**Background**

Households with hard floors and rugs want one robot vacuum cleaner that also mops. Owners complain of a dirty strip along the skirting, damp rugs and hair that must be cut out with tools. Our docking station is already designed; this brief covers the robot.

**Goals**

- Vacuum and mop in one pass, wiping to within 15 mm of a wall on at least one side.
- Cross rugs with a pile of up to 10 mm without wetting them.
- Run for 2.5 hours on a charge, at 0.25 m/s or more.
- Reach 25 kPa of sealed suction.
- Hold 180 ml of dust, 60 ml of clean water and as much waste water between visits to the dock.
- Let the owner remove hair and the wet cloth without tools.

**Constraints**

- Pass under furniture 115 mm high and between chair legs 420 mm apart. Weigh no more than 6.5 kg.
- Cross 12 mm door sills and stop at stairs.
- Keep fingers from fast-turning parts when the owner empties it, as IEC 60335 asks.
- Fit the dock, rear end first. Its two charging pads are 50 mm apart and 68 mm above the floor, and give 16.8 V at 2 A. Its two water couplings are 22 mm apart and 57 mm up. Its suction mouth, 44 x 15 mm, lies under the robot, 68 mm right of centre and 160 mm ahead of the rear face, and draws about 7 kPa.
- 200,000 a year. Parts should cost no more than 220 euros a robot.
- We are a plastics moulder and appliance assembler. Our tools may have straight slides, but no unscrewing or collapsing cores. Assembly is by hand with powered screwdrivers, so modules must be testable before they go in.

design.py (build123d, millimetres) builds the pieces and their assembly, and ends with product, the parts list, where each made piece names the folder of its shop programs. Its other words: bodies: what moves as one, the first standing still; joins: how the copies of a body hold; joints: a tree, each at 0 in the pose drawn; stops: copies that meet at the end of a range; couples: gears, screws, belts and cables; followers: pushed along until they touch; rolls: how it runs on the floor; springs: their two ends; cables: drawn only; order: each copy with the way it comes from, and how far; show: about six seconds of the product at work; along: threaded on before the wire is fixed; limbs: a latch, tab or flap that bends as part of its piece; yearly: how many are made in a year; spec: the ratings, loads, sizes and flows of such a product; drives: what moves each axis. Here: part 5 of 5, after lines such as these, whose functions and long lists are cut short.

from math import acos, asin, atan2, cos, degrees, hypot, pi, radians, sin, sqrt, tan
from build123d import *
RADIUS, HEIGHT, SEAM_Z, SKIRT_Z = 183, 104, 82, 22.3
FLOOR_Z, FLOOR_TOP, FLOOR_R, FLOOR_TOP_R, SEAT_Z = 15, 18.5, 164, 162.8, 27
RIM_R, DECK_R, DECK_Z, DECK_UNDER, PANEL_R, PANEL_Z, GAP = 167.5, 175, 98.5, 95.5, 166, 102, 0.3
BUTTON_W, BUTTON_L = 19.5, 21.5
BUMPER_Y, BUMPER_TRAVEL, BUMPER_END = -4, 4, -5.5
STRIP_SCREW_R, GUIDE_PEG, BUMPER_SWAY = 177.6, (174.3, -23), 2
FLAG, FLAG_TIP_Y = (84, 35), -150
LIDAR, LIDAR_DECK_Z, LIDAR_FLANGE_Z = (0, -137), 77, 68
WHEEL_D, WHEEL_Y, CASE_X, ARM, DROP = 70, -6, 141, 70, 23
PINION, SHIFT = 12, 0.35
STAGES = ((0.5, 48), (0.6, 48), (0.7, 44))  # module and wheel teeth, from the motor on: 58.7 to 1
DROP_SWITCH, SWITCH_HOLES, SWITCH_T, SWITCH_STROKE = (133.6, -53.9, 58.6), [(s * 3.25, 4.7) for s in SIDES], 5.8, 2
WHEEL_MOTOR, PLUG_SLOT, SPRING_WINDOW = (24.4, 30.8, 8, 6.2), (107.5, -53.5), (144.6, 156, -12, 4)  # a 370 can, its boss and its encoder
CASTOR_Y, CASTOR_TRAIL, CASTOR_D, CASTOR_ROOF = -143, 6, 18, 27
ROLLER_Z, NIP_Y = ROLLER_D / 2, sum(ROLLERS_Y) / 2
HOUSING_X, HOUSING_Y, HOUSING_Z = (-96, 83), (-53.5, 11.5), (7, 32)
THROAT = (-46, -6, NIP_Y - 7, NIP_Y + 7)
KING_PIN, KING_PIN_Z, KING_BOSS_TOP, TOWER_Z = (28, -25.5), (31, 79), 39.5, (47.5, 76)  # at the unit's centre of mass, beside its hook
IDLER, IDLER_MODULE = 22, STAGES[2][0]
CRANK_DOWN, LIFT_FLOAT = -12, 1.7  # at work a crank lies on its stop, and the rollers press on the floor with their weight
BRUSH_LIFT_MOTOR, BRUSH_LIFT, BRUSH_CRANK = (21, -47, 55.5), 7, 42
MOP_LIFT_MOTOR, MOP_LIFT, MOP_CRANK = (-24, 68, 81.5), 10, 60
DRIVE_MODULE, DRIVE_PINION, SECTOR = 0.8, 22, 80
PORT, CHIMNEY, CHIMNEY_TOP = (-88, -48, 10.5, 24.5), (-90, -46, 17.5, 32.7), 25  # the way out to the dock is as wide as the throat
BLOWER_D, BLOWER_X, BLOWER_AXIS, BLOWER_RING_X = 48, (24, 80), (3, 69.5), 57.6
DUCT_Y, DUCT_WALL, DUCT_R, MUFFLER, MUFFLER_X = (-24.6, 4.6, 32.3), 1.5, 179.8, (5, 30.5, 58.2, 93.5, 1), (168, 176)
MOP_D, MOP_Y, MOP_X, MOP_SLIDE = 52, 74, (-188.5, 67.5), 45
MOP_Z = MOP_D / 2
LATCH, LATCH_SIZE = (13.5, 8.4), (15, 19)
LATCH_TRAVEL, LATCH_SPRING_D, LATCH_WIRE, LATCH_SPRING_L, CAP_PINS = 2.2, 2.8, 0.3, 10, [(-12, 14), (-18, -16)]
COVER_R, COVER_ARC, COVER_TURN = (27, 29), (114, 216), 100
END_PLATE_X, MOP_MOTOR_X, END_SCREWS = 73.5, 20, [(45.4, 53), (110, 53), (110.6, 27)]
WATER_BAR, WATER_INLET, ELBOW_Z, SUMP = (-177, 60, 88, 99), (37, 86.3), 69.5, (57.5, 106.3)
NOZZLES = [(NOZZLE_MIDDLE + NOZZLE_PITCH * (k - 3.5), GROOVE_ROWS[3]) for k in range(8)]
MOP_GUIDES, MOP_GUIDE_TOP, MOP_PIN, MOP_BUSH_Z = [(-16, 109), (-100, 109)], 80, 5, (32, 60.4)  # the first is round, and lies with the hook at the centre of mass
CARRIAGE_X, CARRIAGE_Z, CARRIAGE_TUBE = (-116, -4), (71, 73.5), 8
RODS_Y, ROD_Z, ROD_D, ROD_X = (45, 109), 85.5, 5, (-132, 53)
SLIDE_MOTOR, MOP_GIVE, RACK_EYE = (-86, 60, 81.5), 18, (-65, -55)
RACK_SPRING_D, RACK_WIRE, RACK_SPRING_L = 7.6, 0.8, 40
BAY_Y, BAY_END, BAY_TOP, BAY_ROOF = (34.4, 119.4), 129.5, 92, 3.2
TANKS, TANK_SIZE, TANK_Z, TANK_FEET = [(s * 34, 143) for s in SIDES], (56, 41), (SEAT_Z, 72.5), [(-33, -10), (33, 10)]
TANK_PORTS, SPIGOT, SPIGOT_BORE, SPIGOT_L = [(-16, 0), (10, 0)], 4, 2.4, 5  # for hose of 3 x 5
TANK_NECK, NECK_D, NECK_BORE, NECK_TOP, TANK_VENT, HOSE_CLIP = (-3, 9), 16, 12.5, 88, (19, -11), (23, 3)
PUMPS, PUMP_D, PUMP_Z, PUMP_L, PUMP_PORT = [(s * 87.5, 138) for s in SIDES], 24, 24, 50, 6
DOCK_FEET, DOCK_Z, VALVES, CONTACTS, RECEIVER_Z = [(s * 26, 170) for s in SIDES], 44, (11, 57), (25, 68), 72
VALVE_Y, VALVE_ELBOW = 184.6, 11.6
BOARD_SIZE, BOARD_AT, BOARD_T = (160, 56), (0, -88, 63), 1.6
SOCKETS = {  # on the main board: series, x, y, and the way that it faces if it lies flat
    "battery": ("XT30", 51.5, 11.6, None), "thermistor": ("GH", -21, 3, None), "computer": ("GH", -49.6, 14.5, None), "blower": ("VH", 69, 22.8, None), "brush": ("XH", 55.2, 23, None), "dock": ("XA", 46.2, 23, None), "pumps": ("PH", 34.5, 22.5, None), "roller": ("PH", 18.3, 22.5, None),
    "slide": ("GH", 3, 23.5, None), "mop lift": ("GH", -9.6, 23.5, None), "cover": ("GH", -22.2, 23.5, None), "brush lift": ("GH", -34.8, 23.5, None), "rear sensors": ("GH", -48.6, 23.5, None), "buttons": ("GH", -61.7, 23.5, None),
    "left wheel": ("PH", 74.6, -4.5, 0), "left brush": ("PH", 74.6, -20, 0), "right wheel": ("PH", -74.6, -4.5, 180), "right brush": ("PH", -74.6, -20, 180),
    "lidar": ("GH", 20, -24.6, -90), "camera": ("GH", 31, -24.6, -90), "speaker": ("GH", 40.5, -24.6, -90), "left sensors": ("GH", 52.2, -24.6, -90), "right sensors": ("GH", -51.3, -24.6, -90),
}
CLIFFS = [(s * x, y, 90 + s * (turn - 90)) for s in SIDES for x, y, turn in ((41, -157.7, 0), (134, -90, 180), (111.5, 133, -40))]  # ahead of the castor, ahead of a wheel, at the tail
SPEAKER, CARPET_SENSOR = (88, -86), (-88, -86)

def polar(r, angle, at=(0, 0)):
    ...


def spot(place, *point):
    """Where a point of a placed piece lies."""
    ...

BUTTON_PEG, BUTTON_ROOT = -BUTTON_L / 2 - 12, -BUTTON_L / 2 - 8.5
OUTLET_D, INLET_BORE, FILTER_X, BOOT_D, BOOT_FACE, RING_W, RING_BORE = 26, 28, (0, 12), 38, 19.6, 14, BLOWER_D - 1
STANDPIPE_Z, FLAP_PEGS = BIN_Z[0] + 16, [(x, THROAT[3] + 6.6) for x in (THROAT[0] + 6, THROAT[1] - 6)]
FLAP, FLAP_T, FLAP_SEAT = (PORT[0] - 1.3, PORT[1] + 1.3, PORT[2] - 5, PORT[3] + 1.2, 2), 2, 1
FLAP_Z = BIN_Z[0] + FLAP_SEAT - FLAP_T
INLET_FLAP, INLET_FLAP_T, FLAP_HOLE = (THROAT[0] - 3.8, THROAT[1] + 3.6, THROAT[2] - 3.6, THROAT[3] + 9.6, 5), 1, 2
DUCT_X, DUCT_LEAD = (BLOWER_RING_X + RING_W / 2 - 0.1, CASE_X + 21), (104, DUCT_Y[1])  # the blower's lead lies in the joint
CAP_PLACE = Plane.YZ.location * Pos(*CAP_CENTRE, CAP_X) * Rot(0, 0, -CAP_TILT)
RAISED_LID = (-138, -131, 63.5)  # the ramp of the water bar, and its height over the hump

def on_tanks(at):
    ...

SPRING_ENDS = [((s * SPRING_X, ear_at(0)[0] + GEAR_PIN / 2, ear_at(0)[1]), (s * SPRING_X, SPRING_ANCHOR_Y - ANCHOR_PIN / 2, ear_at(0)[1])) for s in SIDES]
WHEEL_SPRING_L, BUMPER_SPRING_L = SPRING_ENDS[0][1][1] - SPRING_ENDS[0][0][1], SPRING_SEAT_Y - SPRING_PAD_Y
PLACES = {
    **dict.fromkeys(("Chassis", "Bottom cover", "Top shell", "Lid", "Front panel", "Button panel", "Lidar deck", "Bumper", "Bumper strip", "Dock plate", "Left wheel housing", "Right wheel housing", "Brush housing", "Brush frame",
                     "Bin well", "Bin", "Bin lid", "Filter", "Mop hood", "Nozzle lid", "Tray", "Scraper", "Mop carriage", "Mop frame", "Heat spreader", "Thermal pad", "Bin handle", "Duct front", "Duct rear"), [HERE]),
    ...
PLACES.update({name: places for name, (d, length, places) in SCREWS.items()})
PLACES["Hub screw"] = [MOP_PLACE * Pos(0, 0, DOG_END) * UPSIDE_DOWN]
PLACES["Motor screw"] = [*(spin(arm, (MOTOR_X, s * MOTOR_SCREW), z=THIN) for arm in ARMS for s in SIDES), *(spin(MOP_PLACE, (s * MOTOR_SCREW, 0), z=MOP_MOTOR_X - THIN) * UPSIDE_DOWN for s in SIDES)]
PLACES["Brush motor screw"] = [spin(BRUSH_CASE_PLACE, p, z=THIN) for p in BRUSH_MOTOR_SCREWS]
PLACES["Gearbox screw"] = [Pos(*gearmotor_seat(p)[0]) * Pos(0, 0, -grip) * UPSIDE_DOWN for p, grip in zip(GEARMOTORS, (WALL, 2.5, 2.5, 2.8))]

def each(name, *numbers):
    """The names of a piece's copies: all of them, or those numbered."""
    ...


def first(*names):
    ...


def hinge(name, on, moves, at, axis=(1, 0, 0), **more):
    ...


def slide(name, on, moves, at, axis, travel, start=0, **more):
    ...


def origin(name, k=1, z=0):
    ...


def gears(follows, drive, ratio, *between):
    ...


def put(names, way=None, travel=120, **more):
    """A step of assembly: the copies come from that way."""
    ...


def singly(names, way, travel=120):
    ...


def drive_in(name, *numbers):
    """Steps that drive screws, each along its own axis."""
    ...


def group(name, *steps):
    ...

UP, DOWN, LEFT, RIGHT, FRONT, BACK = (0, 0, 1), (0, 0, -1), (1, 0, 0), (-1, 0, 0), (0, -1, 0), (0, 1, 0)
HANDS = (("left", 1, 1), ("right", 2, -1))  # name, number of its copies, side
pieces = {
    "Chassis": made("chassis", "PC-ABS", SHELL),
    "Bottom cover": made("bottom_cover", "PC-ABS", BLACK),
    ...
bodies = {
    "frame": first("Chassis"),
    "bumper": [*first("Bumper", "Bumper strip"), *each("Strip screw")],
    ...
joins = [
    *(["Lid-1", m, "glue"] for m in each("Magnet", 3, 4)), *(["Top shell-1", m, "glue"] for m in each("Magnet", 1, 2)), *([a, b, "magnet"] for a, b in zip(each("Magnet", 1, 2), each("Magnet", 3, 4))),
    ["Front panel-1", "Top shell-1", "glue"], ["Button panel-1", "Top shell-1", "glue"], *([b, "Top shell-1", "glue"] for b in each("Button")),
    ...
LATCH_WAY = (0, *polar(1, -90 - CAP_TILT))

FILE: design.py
joints = [
    slide("bumper", "frame", "bumper", (0, GUIDE_PEG[1], SKIRT_Z), BACK, BUMPER_TRAVEL),  # a knock from the side also sways it by 2, which its notches turn into travel
    hinge("lidar", "frame", "lidar head", (*LIDAR, 72), UP),
    hinge("castor swivel", "frame", "castor fork", (0, CASTOR_Y, 23), UP),
    hinge("castor roll", "castor fork", "castor wheel", origin("Castor wheel")),
    slide("brush lift", "frame", "brush unit", (*KING_PIN, sum(TOWER_Z) / 2), UP, BRUSH_LIFT, -LIFT_FLOAT),
    hinge("brush crank", "frame", "brush crank", BRUSH_LIFT_MOTOR, range=[CRANK_DOWN, BRUSH_CRANK]),
    *(hinge(body, "brush unit", body, origin(name, k, z)) for body, name, k, z in (("front roller", "Roller gear", 1, 0), ("rear roller", "Roller gear", 2, 0), ("front idler", "Idler gear", 1, 5), ("rear idler", "Idler gear", 2, 5), ("brush reducer", "Second gear", 3, 8), ("brush rotor", "Brush motor shaft", 1, -5))),
    slide("mop give", "frame", "rack", (sum(RACK_EYE) / 2, RODS_Y[0], ROD_Z), LEFT, MOP_GIVE),
    slide("mop slide", "rack", "carriage", (sum(CARRIAGE_X) / 2, RODS_Y[0], ROD_Z), LEFT, MOP_SLIDE),
    hinge("slide pinion", "carriage", "slide pinion", SLIDE_MOTOR, BACK),
    hinge("mop crank", "carriage", "mop crank", MOP_LIFT_MOTOR, range=[CRANK_DOWN, MOP_CRANK]),
    slide("mop lift", "carriage", "mop hood", (*MOP_GUIDES[0], 50), UP, MOP_LIFT, -LIFT_FLOAT),
    hinge("mop roller", "mop hood", "mop roller", origin("Mop motor")),
    slide("latch", "mop hood", "latch", spot(CAP_PLACE, *LATCH, 3.5), LATCH_WAY, LATCH_TRAVEL),
    hinge("mop cover", "mop hood", "carpet cover", (END_PLATE_X - 3, MOP_Y, MOP_Z), range=[0, COVER_TURN], after={"mop crank": MOP_CRANK}),
    hinge("cover pinion", "mop hood", "cover pinion", origin("Gearmotor", 4)),
]

couples = [
    gears("front idler", "front roller", -1, "Idler gear-1", "Roller gear-1"), gears("rear idler", "front idler", -1, "Idler gear-2", "Idler gear-1"), gears("rear roller", "rear idler", -1, "Roller gear-2", "Idler gear-2"),
    gears("brush reducer", "front idler", -IDLER / PINION, "Second gear-3", "Idler gear-1"), gears("brush rotor", "brush reducer", -STAGES[1][1] / PINION, "Brush motor shaft-1", "Second gear-3"),
    gears("slide pinion", "mop slide", -360 / (pi * DRIVE_MODULE * DRIVE_PINION), "Drive pinion-1", "Mop rack-1"),
    gears("cover pinion", "mop cover", -SECTOR / DRIVE_PINION, "Drive pinion-2", "Cover gear-1"),
]

stops = [
    *({"joint": "bumper", "at": at, "between": ["Bumper strip-1", "Chassis-1"]} for at in (0, BUMPER_TRAVEL)), {"joint": "bumper", "at": BUMPER_TRAVEL, "between": ["Bumper-1", "Top shell-1"]},
    *({"joint": "mop slide", "at": at, "between": ["Mop carriage-1", "Mop frame-1"]} for at in (0, MOP_SLIDE)),
    *({"joint": "mop give", "at": at, "between": ["Mop rack-1", "Mop frame-1"]} for at in (0, MOP_GIVE)), *({"joint": "latch", "at": at, "between": ["Latch-1", "End cap-1"]} for at in (0, LATCH_TRAVEL)),
    *({"joint": "mop cover", "at": at, "between": ["Cover gear-1", "End plate-1"]} for at in (0, COVER_TURN)),
    {"joint": "brush crank", "at": CRANK_DOWN, "between": ["Lift crank-1", "Bin well-1"]}, {"joint": "mop crank", "at": CRANK_DOWN, "between": ["Lift crank-2", "Mop carriage-1"]},
]

followers = [{"joint": joint, "between": [f"Lift hook-{k}", f"Lift crank-{k}"], "toward": -1} for k, joint in enumerate(("brush lift", "mop lift"), 1)]

limbs = [{"name": f"key {k}", "of": copy, "box": [[-BUTTON_W / 2, BUTTON_ROOT, 90], [BUTTON_W / 2, BUTTON_L / 2, HEIGHT]], "at": list(spot(place, 0, BUTTON_ROOT, DECK_Z + 0.5)), "axis": [1, 0, 0], "range": [-1.35, 0]} for k, (copy, place) in enumerate(zip(each("Button"), PLACES["Button"]), 1)]
limbs += [
    {"name": "inlet flap", "of": "Inlet flap-1", "box": [[INLET_FLAP[0] - 1, INLET_FLAP[2] - 1, -1], [INLET_FLAP[1] + 1, THROAT[3] + 3.6, 2]], "at": [INLET_FLAP[0], THROAT[3] + 3.6, STANDPIPE_Z + INLET_FLAP_T], "axis": [1, 0, 0], "range": [-60, 0]},
    {"name": "emptying flap", "of": "Emptying flap-1", "box": [[FLAP[0] - 1, PORT[2], -1], [FLAP[1] + 1, FLAP[3] + 1, FLAP_T + 1]], "at": [FLAP[0], PORT[2], FLAP_Z], "axis": [1, 0, 0], "range": [-60, 0]},
]

springs = [{"copy": copy, "from": ["frame", origin("Bumper spring", k)], "to": ["bumper", origin("Bumper spring", k, BUMPER_SPRING_L)]} for k, copy in enumerate(each("Bumper spring"), 1)]
springs += [
    {"copy": "Latch spring-1", "from": ["mop hood", origin("Latch spring", 1, LATCH_SPRING_L)], "to": ["latch", origin("Latch spring")]},
    {"copy": "Rack spring-1", "from": ["frame", origin("Rack spring", 1, RACK_SPRING_L)], "to": ["rack", origin("Rack spring")]},
]

drives = [
    {"joint": "front roller", "by": first("Brush motor", "Brush motor shaft"), "rated": 0.11, "peak": 0.35, "speed": 7200},
    {"joint": "brush crank", "by": first("Gearmotor", "Gearmotor shaft"), "rated": 0.2, "peak": 0.5, "speed": 200},
    {"joint": "mop crank", "by": ["Gearmotor-2", "Gearmotor shaft-2"], "rated": 0.2, "peak": 0.5, "speed": 200},
    {"joint": "mop slide", "by": ["Gearmotor-3", "Gearmotor shaft-3"], "rated": 20, "peak": 50, "speed": 30},
    {"joint": "mop cover", "by": ["Gearmotor-4", "Gearmotor shaft-4"], "rated": 0.3, "peak": 0.8, "speed": 55},
    {"joint": "mop roller", "by": first("Mop motor", "Mop motor shaft"), "rated": 0.3, "peak": 0.9, "speed": 1200},
    {"joint": "lidar", "by": first("Lidar base", "Lidar head"), "rated": 0.002, "peak": 0.005, "speed": 2160},
]

# Tyres, rubber rollers and side brushes are moulded over their inserts
modules = []
for hand, k, side in HANDS:
    arm, wheel, brush, case, housing = f"{hand} arm", f"{hand} wheel", f"{hand} side brush", f"{hand.title()} gear case-1", f"{hand.title()} wheel housing-1"
    mine = lambda *names: [f"{name}-{k}" for name in names]
    two, three, out, inboard = (2 * k - 1, 2 * k), range(3 * k - 2, 3 * k + 1), (side, 0, 0), (-side, 0, 0)
    bodies |= {
        arm: [case, f"{hand.title()} gear cover-1", *mine("Wheel motor"), *each("Gear pin", *three), *each("Gear cover screw", *three), *each("Motor screw", *two), *each("Bearing outer ring", *two)],
        wheel: [*mine("Wheel hub", "Tyre", "Axle", "Axle gear"), *each("Bearing inner ring", *two)],
        f"{hand} first gear": mine("First gear"), f"{hand} second gear": mine("Second gear"), f"{hand} rotor": mine("Wheel motor shaft"),
        brush: [*mine("Side brush hub", "Side brush shaft"), *each("Bristle tuft", *three)], f"{hand} tail wheel": mine("Tail castor wheel"), f"{hand} plunger": mine("Switch plunger"),
    }
    joins += [
        *([p, case, "press"] for p in each("Bearing outer ring", *two)), *([p, housing, "press"] for p in mine("Pivot pin", "Anchor pin")),
        [*mine("Axle gear", "Axle"), "press"], [*mine("Wheel hub", "Axle"), "press"], [*mine("Tyre", "Wheel hub"), "overmould"],
        [*mine("Side brush hub", "Side brush shaft"), "snap"], *([*mine("Side brush hub"), t, "overmould"] for t in each("Bristle tuft", *three)), [*mine("Rubber roller", "Roller core"), "overmould"], [*mine("Roller core", "Roller shaft"), "press"], [*mine("Felt washer", "Roller core"), "glue"],
        [*mine("Tank floor", "Tank"), "weld"], [*mine("Float switch", "Tank"), "glue"], [*mine("Dip tube", "Tank"), "press"], [*mine("Tank bung", "Tank"), "press"], [*mine("Vent membrane", "Tank"), "weld"], [*mine("Pump sleeve", "Pump"), "press"], [*mine("Pump sleeve"), "Chassis-1", "press"],
    ]
    joints += [
        hinge(arm, "frame", arm, origin("Pivot pin", k, 12), range=[-DROP, 0], lifted=True),
        hinge(wheel, arm, wheel, origin("Axle", k, -5)),
        *(hinge(f"{hand} {body}", arm, f"{hand} {body}", origin(name, k, z)) for body, name, z in (("first gear", "First gear", 8), ("second gear", "Second gear", 8), ("rotor", "Wheel motor shaft", -5))),
        hinge(brush, "frame", brush, origin("Side brush hub", k, 26), UP),
        hinge(f"{hand} tail wheel", "frame", f"{hand} tail wheel", origin("Tail castor wheel", k)),
        slide(f"{hand} plunger", "frame", f"{hand} plunger", origin("Drop switch", k, -SWITCH_T / 2), BACK, SWITCH_STROKE),
    ]
    followers.append({"joint": f"{hand} plunger", "between": [*mine("Switch plunger"), case], "toward": -1})
    couples += [
        gears(f"{hand} second gear", wheel, -STAGES[2][1] / PINION, *mine("Second gear", "Axle gear")),
        gears(f"{hand} first gear", f"{hand} second gear", -STAGES[1][1] / PINION, *mine("First gear", "Second gear")),
        gears(f"{hand} rotor", f"{hand} first gear", -STAGES[0][1] / PINION, *mine("Wheel motor shaft", "First gear")),
    ]
    stops += [{"joint": arm, "at": at, "between": [case, housing]} for at in (-DROP, 0)]
    springs.append({"copy": f"Wheel spring-{k}", "from": ["frame", SPRING_ENDS[k - 1][1]], "to": [arm, SPRING_ENDS[k - 1][0]]})
    drives += [{"joint": wheel, "by": mine("Wheel motor", "Wheel motor shaft"), "rated": 0.45, "peak": 1.2, "speed": 480}, {"joint": brush, "by": mine("Side brush motor", "Side brush shaft"), "rated": 0.05, "peak": 0.15, "speed": 1080}]
    modules += [
        group(f"{hand} axle", put(mine("Axle")), put(mine("Axle gear"), out, 20)),
        group(wheel, put(mine("Wheel hub")), put(mine("Tyre"), inboard, 30)),
        group(arm, put(case), *(put(each("Bearing outer ring", n) + each("Bearing inner ring", n), way, 25) for n, way in zip(two, (out, inboard))),
              put(mine("Wheel motor", "Wheel motor shaft"), inboard, 30), drive_in("Motor screw", *two), singly(each("Gear pin", *three), out, 25),
              put(f"@{hand} axle", out, 40), put(f"@{wheel}", inboard, 30), put(mine("First gear"), out, 20), put(mine("Second gear"), out, 20), put(mine("Wheel spring"), out, 20), put(f"{hand.title()} gear cover-1", out, 20), drive_in("Gear cover screw", *three)),
        group(f"{hand} wheel module", put(housing), put(mine("Drop switch", "Switch plunger"), DOWN, 50), drive_in("Switch screw", *two), put(f"@{arm}", DOWN, 60), put(mine("Pivot pin"), out, 45), put(mine("Anchor pin"), out, 25)),
        group(brush, put(mine("Side brush hub")), *(put(t, [round(v, 4) for v in Plane(PLACES["Bristle tuft"][n - 1]).x_dir], 15) for n, t in zip(three, each("Bristle tuft", *three)))),
        group(f"roller {k}", put(mine("Roller core")), put(mine("Rubber roller"), RIGHT, 200), put(mine("Roller shaft"), LEFT, 200), put(mine("Felt washer"), LEFT, 15), put(mine("Roller cap"), RIGHT, 15)),
        group(f"{hand} tank", put(mine("Tank")), put(mine("Dip tube"), DOWN, 50), put(mine("Tank floor"), DOWN, 10), singly(mine("Float switch", "Vent membrane", "Tank bung"), UP, 40)),
        group(f"{hand} pump", put(mine("Pump")), put(mine("Pump sleeve"), DOWN, 30)),
    ]

GEARMOTOR_OUTPUTS = zip(each("Lift crank") + each("Drive pinion"), (LEFT, LEFT, FRONT, LEFT))
modules += [
    *(group(f"gearmotor {k}", put([f"Gearmotor-{k}", f"Gearmotor shaft-{k}"]), put(output, way, 10)) for k, (output, way) in enumerate(GEARMOTOR_OUTPUTS, 1)),
    group("brush frame", put("Brush frame-1"), put("Squeegee-1", DOWN, 10)),
    group("brush gear case", put("Brush gear case-1"), singly(each("Roller bush"), LEFT, 20)),
    group("brush unit", put("Brush housing-1"), put("King pin-1", UP, 20), singly(["@roller 1", "@roller 2"], DOWN, 40), put("@brush frame", DOWN, 30), put("@brush gear case", LEFT, 20), drive_in("Gear case screw"),
          put(first("Brush motor", "Brush motor shaft"), RIGHT, 20), drive_in("Brush motor screw"), singly([*each("Roller gear"), *each("Idler gear"), *each("Idler pin"), "Gear pin-7", "Second gear-3", "Brush gear cover-1"], LEFT, 25), drive_in("Gear cover screw", 7, 8, 9)),
    group("bin well", put("Bin well-1"), singly(each("Guide pin"), DOWN, 20), singly([*first("Throat gasket", "Port gasket"), *each("Magnet", 5, 6)], UP, 60), put("@gearmotor 1", UP, 50), drive_in("Gearmotor screw", 1), drive_in("Gearbox screw", 1)),
    group("duct", put("Duct rear-1"), singly(first("Muffler", "Duct front"), FRONT, 40)),
    group("blower", put("Blower-1"), singly(first("Inlet boot", "Inlet gasket"), RIGHT, 20), singly(["Blower ring-1", "@duct"], LEFT, 40)),
    group("filter", put("Filter-1"), put("Filter gasket-1", LEFT, 10)),
    group("bin lid", put("Bin lid-1"), put("Lid gasket-1", DOWN, 20), put("Bin handle-1", UP, 20)),
    group("bin", put("Bin-1"), singly(["Emptying flap-1", *each("Magnet", 7, 8)], DOWN, 10), singly(["Inlet flap-1", "@filter"], UP, 60), put("@bin lid", UP, 20)),
    group("cover", put("Cover gear-1"), put("Carpet cover-1", RIGHT, 20)),
    group("mop drive", put("End plate-1"), put("@cover", RIGHT, 70), put(first("Mop motor", "Mop motor shaft"), LEFT, 80), drive_in("Motor screw", 5, 6), put("Drive dog-1", RIGHT, 25), drive_in("Hub screw")),
    group("mop roller", put("Mop core-1"), put("Mop sleeve-1", RIGHT, 270), put("Idler plug-1", RIGHT, 25)),
    group("end cap", put("End cap-1"), singly(first("Latch", "Latch spring", "Cap back", "Cover ring", "Ring collar"), LEFT, 25), put(["Bearing outer ring-5", "Bearing inner ring-5"], LEFT, 15)),
    group("tray", put("Tray-1"), put("Strainer-1", UP, 10)),
    group("mop hood", put("Mop hood-1"), singly(each("Tray insert"), DOWN, 10), singly(first("Nozzle lid", "Water elbow", "Suction pipe"), UP, 55), put("@gearmotor 4", UP, 30), drive_in("Gearmotor screw", 4), drive_in("Gearbox screw", 4),
          put("@mop drive", LEFT, 280), drive_in("End plate screw"), put("@mop roller", RIGHT, 280)),
    group("mop", put("@end cap"), put("@mop hood", LEFT, 25, aside={"Latch-1": [round(LATCH_TRAVEL * v, 2) for v in LATCH_WAY]}), put("Scraper-1", DOWN, 40), put("@tray", DOWN, 30), drive_in("Tray screw")),
    group("carriage", put("Mop carriage-1"), singly(each("Mop guide pin"), DOWN, 20), singly(["@gearmotor 2", "@gearmotor 3"], UP, 30), drive_in("Gearmotor screw", 2, 3), drive_in("Gearbox screw", 2, 3),
          put("@mop", DOWN, 50), put("Lift hook-2", UP, 30), drive_in("Hook screw", 3, 4)),
    group("mop module", put("Mop frame-1"), singly(["Mop rack-1", "Rack spring-1", "@carriage"], DOWN, 40), singly(each("Guide rod"), RIGHT, 200)),
    group("dock plate", put("Dock plate-1"), singly([*each("Charging contact"), "Dock receiver-1"], BACK, 20), singly(each("Water valve"), FRONT, 20)),
    group("camera", put("Camera-1"), put("Camera bezel-1", FRONT, 20), put("Camera window-1", FRONT, 10)),
    group("lidar deck", put("Lidar deck-1"), put(first("Lidar base", "Lidar head"), DOWN, 40), drive_in("Lidar screw")),
    group("top shell", put("Top shell-1"), put("Button board-1", DOWN, 20), drive_in("Button board screw"), singly(each("Magnet", 1, 2), UP, 15)),
    group("lid", put("Lid-1"), singly(each("Magnet", 3, 4), DOWN, 10)),
]

order = [
    *modules, put("Chassis-1"),
    *singly([*each("Cliff sensor"), "Wall sensor-1", *each("Bumper sensor"), "Carpet sensor-1", "Speaker-1"], UP), *drive_in("Sensor screw"),
    put(first("Castor stem", "Castor fork", "Castor wheel"), DOWN, 50), *(put([f"Tail castor-{k}", f"Tail castor wheel-{k}"], DOWN, 20) for k in (1, 2)), *drive_in("Tail castor screw"),
    *(put([f"Side brush motor-{k}", f"Side brush shaft-{k}"], UP) for k in (1, 2)), *drive_in("Side motor screw"),
    *singly(["@left wheel module", "@right wheel module"], UP), *drive_in("Wheel housing screw"),
    put("@brush unit", UP), put("@bin well", UP), *drive_in("Well screw"), put("Lift hook-1", UP), *drive_in("Hook screw", 1, 2), put("@blower", UP), *drive_in("Duct screw"),
    put("@mop module", UP), *drive_in("Frame screw"),
    put("@dock plate", UP), *drive_in("Dock plate screw"), *singly(["@left tank", "@right tank"], UP), *drive_in("Tank screw"), *singly(["@left pump", "@right pump"], UP),
    *singly(first("Heat spreader", "Thermal pad", "Contact block", "Main board", "Computer"), UP), *drive_in("Board screw"), *drive_in("Computer screw"), put("@camera", UP), *drive_in("Camera screw"), put("@lidar deck", UP), *drive_in("Deck screw"),
    put("@top shell", UP, 50), *drive_in("Shell screw"),
    *singly(each("Bumper spring"), FRONT, 40), put("Bumper-1", FRONT, 200), put("Bumper strip-1", DOWN, 30), *drive_in("Strip screw"),
    put("Battery-1", DOWN, 60), put("Bottom cover-1", DOWN, 30), *drive_in("Bottom screw"), *singly(["@left side brush", "@right side brush"], DOWN, 20),
    *singly([*each("Button"), "Button panel-1", "Front panel-1"], UP, 20), put("@bin", UP, 70), put("@lid", UP, 20),
]

BEND = 3.05  # a cable's least radius, in diameters
SOCKET_HEIGHT, FLAT_SOCKET = {"XT30": 10, "VH": 10, "XH": 6, "XA": 6, "PH": 5.5, "GH": 3.5}, {"PH": (3.4, 2.4), "GH": (1.4, 2.4)}


def socket(name, along=0):
    """Where a lead enters that socket of the main board."""
    series, x, y, facing = SOCKETS[name]
    reach, z = (0, SOCKET_HEIGHT[series]) if facing is None else FLAT_SOCKET[series]
    x, y = polar(along, 0 if facing is None else facing + 90, polar(reach, facing or 0, (BOARD_AT[0] + x, BOARD_AT[1] + y)))
    return x, y, BOARD_AT[2] + BOARD_T + z


def run(body, corners, radius):
    """Points and directions along straight lines, whose corners are rounded."""
    corners = [Vector(p) for p in corners]
    ways = [(b - a).normalized() for a, b in zip(corners, corners[1:])]
    points = [(corners[0], ways[0])]
    for corner, before, after in zip(corners[1:], ways, ways[1:]):
        t = radius * tan(radians(before.get_angle(after)) / 2)
        points += [(corner - before * t, before), (corner + after * t, after)]
    points.append((corners[-1], ways[-1]))
    apart = [p for p, following in zip(points, points[1:]) if (following[0] - p[0]).dot(p[1]) > 0.3] + points[-1:]
    return [(body, p, way) for p, way in apart]


def cable(d, colours, fixed, body=None, moving=None):
    """The cores of a bundle, d across, that is laid along the frame; it may go on, in a free loop, to a run on a moving body."""
    line, count = run("frame", fixed, BEND * d) + (run(body, moving, BEND * d) if body else []), len(colours)
    core = d * (1, 0.5, 0.46)[count - 1]
    cores, across, before = [{"d": round(core, 2), "finish": colour, "through": []} for colour in colours], Plane((0, 0, 0), z_dir=line[0][2]).x_dir, line[0][2]
    for on, p, way in line:
        if before.cross(way).length > 0.001:
            across = across.rotate(Axis((0, 0, 0), before.cross(way)), before.get_angle(way))
        for k, wire in enumerate(cores):
            at = p + across.rotate(Axis((0, 0, 0), way), 360 * k / count) * (d - core) / 2
            wire["through"].append([on, [round(v, 2) for v in at], [round(v, 3) for v in way]])
        before = way
    return cores


PLUS, MINUS, SIGNAL, HOSE = ["red plastic"], ["black plastic"], ["blue plastic"], ["white rubber"]
PAIR, TRIPLE = PLUS + MINUS, PLUS + MINUS + SIGNAL


def to_tail(k, start, *end):
    """Lead k of the nine that go to the tail in one harness: in front of the duct, down beside the left wheel, and round the outside of the mop bay."""
    (x, y, _), high, low, x_wall = start, 77 + 1.45 * k, 36 + 2.2 * k, CASE_X + 22.8
    return [start, (x, y, high), *([(45, y + 3, high)] if x < 25 else []), (84, -27, high), (x_wall, -27, high), (x_wall, 1.8 * k - 17.5, high), (x_wall, 1.8 * k - 17.5, low), (x_wall, 45, low), *behind(low + 13, 37.6, 47.6), *end]


def behind(z, *angles):
    """Points just inside the rear wall."""
    return [(*polar(RADIUS - 4, a), z) for a in angles]


def past_pump(z, side=1):
    """Behind a pump and round the corner of its tank, from left to right."""
    return [(side * x, y, h) for x, y, h in (*behind(z, 52.6, 62.6), (54, 167.5, z))][::side]


def to_mop(start, x):
    """A lead that crosses the duct in its dip, and enters the mop bay through the notch in its front wall."""
    z = BAY_TOP - 1.3
    return [start, (*start[:2], z), (x - 32, start[1] + 6, z), (x, -30, z), (x, BAY_Y[0] + 4, z)]


# Rails: 14.4 V from the pack (12 to 16.8 V; 11.1 A with every load at its rating, 20 A if all motors stall at once; 20 A fuse in the pack).
# It comes through two 12 A spring contacts a pole, 16 AWG and an XT30 plug (15 A, 30 A peak); the pack comes out from below with no plug to pull.
# 5 V 2 A (AP63205), switched by the controller; 3.3 V (AP63203) from the pack or the dock: the dock starts it, and the controller holds it on or lets it go.
# The dock charges at 16.8 V 2 A through the two contacts, a locking XA plug, a 3 A fuse, a switch and a diode; 330 ohm round the switch wake a flat pack.
# Load                      rail    peak   driver or input on the main board           socket, JST     cable
# Blower                    14.4 V  6.3 A  its own driver; PWM, pulled low, and tacho  blower, VH      4 cores, 2 of them 18 AWG
# Brush motor               14.4 V  2.9 A  DRV8871 bridge; shunt and INA180 for jams   brush, XH       2 cores, 22 AWG
# Wheel motors, encoders    14.4 V  1.9 A  DRV8871 bridge each                         wheels, PH      6 cores, 26 AWG
# Mop motor, encoder        14.4 V  1.9 A  DRV8871 bridge                              roller, PH      6 cores, 26 AWG
# Four gearmotors, encoders 14.4 V  0.6 A  DRV8871 bridge each                         GH each         6 cores, 30 AWG
# Side brushes              14.4 V  0.6 A  AO3400A, diode, shunt, 0.35 A PTC each      brushes, PH     2 cores, 26 AWG
# Pumps                     14.4 V  0.6 A  AO3400A and diode each; 0.75 A PTC          pumps, PH       2 cores, 26 AWG
# Navigation computer       5 V     0.5 A  serial port; it reads the lidar itself      computer, GH    7 cores
# Lidar, camera             5 V     0.4 A  serial ports                                GH each         4 and 5 cores
# Loudspeaker               5 V     0.4 A  PAM8302A amplifier                          speaker, GH     2 cores
# Cliff, wall, carpet and bumper sensors, floats, dock receiver: 3.3 V, controller inputs on the three sensor sockets, 2 to 4 cores.
# The drop switches, on the wheel sockets, stop all drives when a wheel hangs within 4 degrees of its stop
ARCH, TANK_TOP, PUMP_TOP, VALVE_TOP = 92.7, TANK_Z[1] + SPIGOT_L - 0.1, PUMP_Z + PUMP_L - 0.1, VALVES[1] + 3.9 + SPIGOT_L
(WASTE_OUT, FRESH_OUT), (WASTE_IN, FRESH_IN), (CLIP, _) = on_tanks(TANK_PORTS[0]), on_tanks(TANK_PORTS[1]), on_tanks(HOSE_CLIP)


def arch(a, z0, b, z1):
    """A hose from one upright tail to another."""
    return cable(5, HOSE, [(*a, z0), (*a, ARCH), (*b, ARCH), (*b, z1)])


cables = [
    # Supply
    *cable(2.2, PLUS, [socket("battery", 2.5), (54, -76.4, 84), (50, -90, 84), (50, -90, BOARD_AT[2])]),  # battery plus
    *cable(2.2, MINUS, [socket("battery", -2.5), (49, -76.4, 84), (46, -90, 84), (46, -90, BOARD_AT[2])]),  # battery minus
    *cable(1.2, PAIR, [socket("thermistor"), (-21, -85, 73), (45, -85, 73), (45, -85, BOARD_AT[2])]),  # battery thermistor
    *cable(1.4, PLUS, to_tail(8, socket("dock", -1.2), *past_pump(68), (32, 167.5, 68), (31.8, 177.3, 68))),  # dock contact, plus
    *cable(1.4, MINUS, to_tail(7, socket("dock", 1.2), *past_pump(64.4), (-20, 167.5, 64.4), (-32, 167.5, 68), (-31.8, 177.3, 68))),  # dock contact, minus
    # Motors
    *cable(3, TRIPLE, [socket("blower"), (69, -65.2, 85), (106, -35, 85), (106, -35, 55), (*DUCT_LEAD, 55), (*DUCT_LEAD, 77), (BLOWER_X[1], DUCT_LEAD[1], 77)]),  # blower
    *cable(2.2, PAIR, [socket("brush"), (55.2, -65, 82), (54.5, -57.5, 82)], "brush unit", [(53.5, -49.3, 82), (53, -41.8, 82), (53, -41.8, 68.2)]),  # brush motor
    *cable(1.8, TRIPLE, [socket("brush lift"), (-35, -64, 74), (-35, -47, 74), (-15, -47, 74), (-15, -47, 61.9)]),  # brush lift
    *(core for hand, k, s in HANDS for core in cable(2.2, TRIPLE, [socket(f"{hand} wheel", -s), (s * 85, -93.5, 67), (s * 85, -76, 67), (s * 85, -57, 82), (s * PLUG_SLOT[0], -54, 82), (s * PLUG_SLOT[0], -54, 68)], f"{hand} arm", [(s * 107, -58.6, 50), (s * 107, -58.6, 46)])),  # wheels
    *(core for hand, k, s in HANDS for core in cable(1.5, PAIR, [socket(f"{hand} brush"), (s * 100, -108, 67), (s * 100, -108, 61.9)])),  # side brushes
    *cable(1.8, TRIPLE, to_mop(socket("slide"), 91.8), "carriage", [(0, 95.5, 89), (-8, 95.5, 89), (-30, 95.5, 81.5), (-79.6, 95.5, 81.5)]),  # mop slide
    *cable(1.8, TRIPLE, to_mop(socket("mop lift"), 89.5), "carriage", [(0, 88, 89), (-30, 88, 89), (-59.7, 88, 81.5), (-59.7, 74.4, 81.5)]),  # mop lift
    *cable(1.8, TRIPLE, to_mop(socket("cover"), 94.1), "mop hood", [(42, 57, 66.8), (32, 57, 66.8), (32, 67.6, 66.8)]),  # carpet cover
    *cable(2, TRIPLE, to_mop(socket("roller"), 96.5), "mop hood", [(81.2, 66, 62), (81.2, MOP_Y, 50), (81.2, MOP_Y, MOP_Z), (74, MOP_Y, MOP_Z)]),  # mop roller
    *cable(1.4, PAIR, to_tail(1, socket("pumps", -2), (112, 138, 51), (99.4, 138, 51))),  # waste water pump
    *cable(1.4, PAIR, to_tail(3, socket("pumps", 2), *past_pump(55.6), (-54, 167.5, 55.6), (-68, 160, 52), (-68, 138, 52), (-75.6, 138, 52))),  # fresh water pump
    # Computer, sensors, keys and sound; the lidar's and the keys' leads have loops, so that deck and shell can be laid aside while they are plugged
    *cable(2, TRIPLE, [socket("computer"), (-49.6, -73.5, 79), (-80, -49, 79), (-104, -42, 79), (-140.3, -30, 83.7), (-140.3, -13.4, 83.7)]),  # navigation computer
    *cable(1.6, TRIPLE, [socket("lidar"), (20, -121, 67), (30, -121, 71.5), (85, -121, 71.5), (85, -131.2, 71.5), (30, -131.2, 71.5), (22, -131.2, 67), (15.9, -131.2, 67)]),  # lidar
    *cable(2, TRIPLE, [socket("camera"), (31, -148, 67), (31, -157, 58), (31, -159.6, 58)]),  # camera
    *cable(1.4, PAIR, [socket("speaker"), (40, -124, 67), (77, -124, 30), (77, -97, 30), (*SPEAKER, 30), (*SPEAKER, FLOOR_TOP + 6.9)]),  # loudspeaker
    *cable(1.4, TRIPLE, [socket("left sensors", -3.2), (49, -126, 67), (*CLIFFS[0][:2], 40), (*CLIFFS[0][:2], 28.5)]),  # left front cliff sensor
    *cable(1.4, TRIPLE, [socket("left sensors", -1.2), (51, -128, 67), (84, -134, 60), (84, -134, 37), (FLAG[0], -143.1, 37)]),  # left bumper sensor
    *cable(1.4, TRIPLE, [socket("left sensors", 0.8), (53, -119, 67), (106, -119, 67), (*CLIFFS[1][:2], 67), (*CLIFFS[1][:2], 28.5)]),  # left side cliff sensor
    *cable(1.4, TRIPLE, to_tail(0, socket("rear sensors", 4), (*CLIFFS[2][:2], 49), (*CLIFFS[2][:2], 28.5))),  # left rear cliff sensor
    *cable(1.4, TRIPLE, [socket("right sensors", 4), (-47.3, -126, 67), (*CLIFFS[3][:2], 40), (*CLIFFS[3][:2], 28.5)]),  # right front cliff sensor
    *cable(1.4, TRIPLE, [socket("right sensors", 2), (-49.3, -128, 67), (-84, -134, 60), (-84, -134, 37), (-FLAG[0], -143.1, 37)]),  # right bumper sensor
    *cable(1.4, TRIPLE, [socket("right sensors"), (-51.3, -122, 67), (-106, -122, 67), (*CLIFFS[4][:2], 67), (*CLIFFS[4][:2], 28.5)]),  # right side cliff sensor
    *cable(1.4, TRIPLE, to_tail(2, socket("rear sensors", 2), *past_pump(53.4), *past_pump(53.4, -1), (*CLIFFS[5][:2], 53.4), (*CLIFFS[5][:2], 28.5))),  # right rear cliff sensor
    *cable(1.4, TRIPLE, [socket("right sensors", -2), (-53, -119, 67), (-59, -119, 73), (-115, -119, 73), (-161, -78, 73), (-166, -59, 66), (-166, -54, 55), (-166, -47.2, 55)]),  # wall sensor
    *cable(1.4, TRIPLE, [socket("right sensors", -4), (-55, -126, 67), (-82, -126, 40), (-82, -100, 40), (*CARPET_SENSOR, 40), (*CARPET_SENSOR, FLOOR_TOP + 9.9)]),  # carpet sensor
    *(core for hand, k, s in HANDS for core in cable(1.4, PAIR, [socket(f"{hand} wheel", s * 5.5), (s * 82.5, -87, 67), (s * 82.5, -72, 67), (s * 82.5, -52, 79), (s * PLUG_SLOT[0], -47.5, 79), (s * PLUG_SLOT[0], -47.5, 62), (s * 118, -47.5, 60),
                                                                 (s * 125, -41.5, 55.7), (s * DROP_SWITCH[0], -41.5, 55.7), (s * DROP_SWITCH[0], -47.5, 55.7)])),  # drop switches
    *cable(1.2, PAIR, to_tail(5, socket("rear sensors"), *behind(60, 52.6, 62.6), (68, 158, 60), (68, 134, 60), (68, 134, 85), (34, 134, 85), (34, 134, TANK_Z[1] + 1.9))),  # waste water float
    *cable(1.2, PAIR, to_tail(4, socket("rear sensors", -2), *past_pump(57.8), (-54, 167.5, 57.8), (-68, 160, 57.8), (-68, 134, 57.8), (-68, 134, 80), (-34, 134, 80), (-34, 134, TANK_Z[1] + 1.9))),  # fresh water float
    *cable(1.2, TRIPLE, to_tail(6, socket("rear sensors", -4), *past_pump(62.2), (25, 167.5, 62.2), (12, 167.5, RECEIVER_Z), (0, 167.5, RECEIVER_Z), (0, 175.1, RECEIVER_Z))),  # dock receiver
    *cable(1.6, TRIPLE, [socket("buttons"), (-61.7, -64.5, 76), (-10, -78, 76), (-10, -90, 82), (-66, -80, 82), (-82, -58, 82), (-93, -55, 82), (-93, -49, 90), (-86.5, -49, 90)]),  # keys
    # Fresh water: dock valve, tank, dip tube, pump, nozzles. The last hose is clipped over the middle of the mop's travel, so it is as long with the mop in as out
    *arch((-VALVES[0], VALVE_Y - VALVE_ELBOW), VALVE_TOP, FRESH_IN, TANK_TOP), *arch(FRESH_OUT, TANK_TOP, (PUMPS[1][0], PUMPS[1][1] - PUMP_PORT), PUMP_TOP),
    *cable(5, HOSE, [(-87.5, 144, PUMP_TOP), (-87.5, 144, 89.3), (-58, 163.2, 89.3), (-30, 163.2, 79), (CLIP[0], 163.2, 79), (CLIP[0], CLIP[1] - 3, 79)], "mop hood", [(WATER_INLET[0], 97, ELBOW_Z), (WATER_INLET[0], 95.2, ELBOW_Z)]),
    # Waste water: tray, pump, tank, dip tube, dock valve
    *cable(5, HOSE, [(87.5, 132, PUMP_TOP), (87.5, 132, PUMP_TOP + 0.5)], "mop hood", [(*SUMP, 66.4), (*SUMP, 65.9)]),
    *arch((PUMPS[0][0], PUMPS[0][1] + PUMP_PORT), PUMP_TOP, WASTE_IN, TANK_TOP), *arch(WASTE_OUT, TANK_TOP, (VALVES[0], VALVE_Y - VALVE_ELBOW), VALVE_TOP),
]

flows = [
    {"of": "air", "bar": 0, "in": [sum(THROAT[:2]) / 2, NIP_Y, HOUSING_Z[1]], "out": [FILTER_X[0] - 5, *BLOWER_AXIS], "open": {"inlet flap": -60}, "shut": {"inlet flap": 0}, "bore": 12},
    {"of": "air", "bar": 0, "in": [FILTER_X[1] + 3, *BLOWER_AXIS], "out": [BLOWER_X[1] - 13, *polar(19.5, 15, BLOWER_AXIS)], "bore": 4},
    {"of": "air", "bar": 0, "in": [BLOWER_X[1] - 8, *polar(19.5, 95, BLOWER_AXIS)], "out": [MUFFLER_X[0] - 3, 18, 76], "bore": 12},
    {"of": "water", "bar": 0.05, "in": [*WATER_INLET, ELBOW_Z - 2], "out": [*NOZZLES[0], RAISED_LID[2] - 5], "bore": 0.6},
]

product = {
    "name": "Robot vacuum cleaner with extending roller mop",
    "yearly": 200000,
    "pieces": pieces, "bodies": bodies, "joins": joins, "joints": joints, "couples": couples, "stops": stops, "springs": springs, "drives": drives, "cables": cables, "order": order,
    "followers": followers, "limbs": limbs,
    "rolls": {"along": list(FRONT), "wheels": [["left wheel", "Tyre-1"], ["right wheel", "Tyre-2"], ["castor roll", "Castor wheel-1"]]},
    "show": [
        {"move": {"roll": 220, "left side brush": -720, "right side brush": 720, "front roller": 1440, "mop roller": -720, "lidar": 720}, "seconds": 2, "steady": True},
        {"move": {"mop slide": MOP_SLIDE, "roll": 330, "left side brush": -1080, "right side brush": 1080, "front roller": 2160, "mop roller": -1080, "lidar": 1080}, "seconds": 1, "steady": True},
        {"move": {"mop crank": MOP_CRANK, "brush crank": BRUSH_CRANK, "bumper": BUMPER_TRAVEL, "lidar": 1440}, "seconds": 0.8},
        {"move": {"mop cover": COVER_TURN, "brush crank": 0, "bumper": 0, "roll": 220, "lidar": 1800}, "seconds": 1},
        {"move": {"mop cover": 0, "roll": 110, "left side brush": -1440, "right side brush": 1440, "front roller": 2880, "lidar": 2160}, "seconds": 0.8},
        {"move": {"mop crank": 0, "mop slide": 0, "roll": 0, "mop roller": -1440, "lidar": 2520}, "seconds": 1},
    ],
    "spec": {"grams": 5800, "volts": 14.4, "watts": 32, "run_hours": 2.5, "size": [None, 373, HEIGHT], "flows": flows},  # the watts are the mean of a run
}
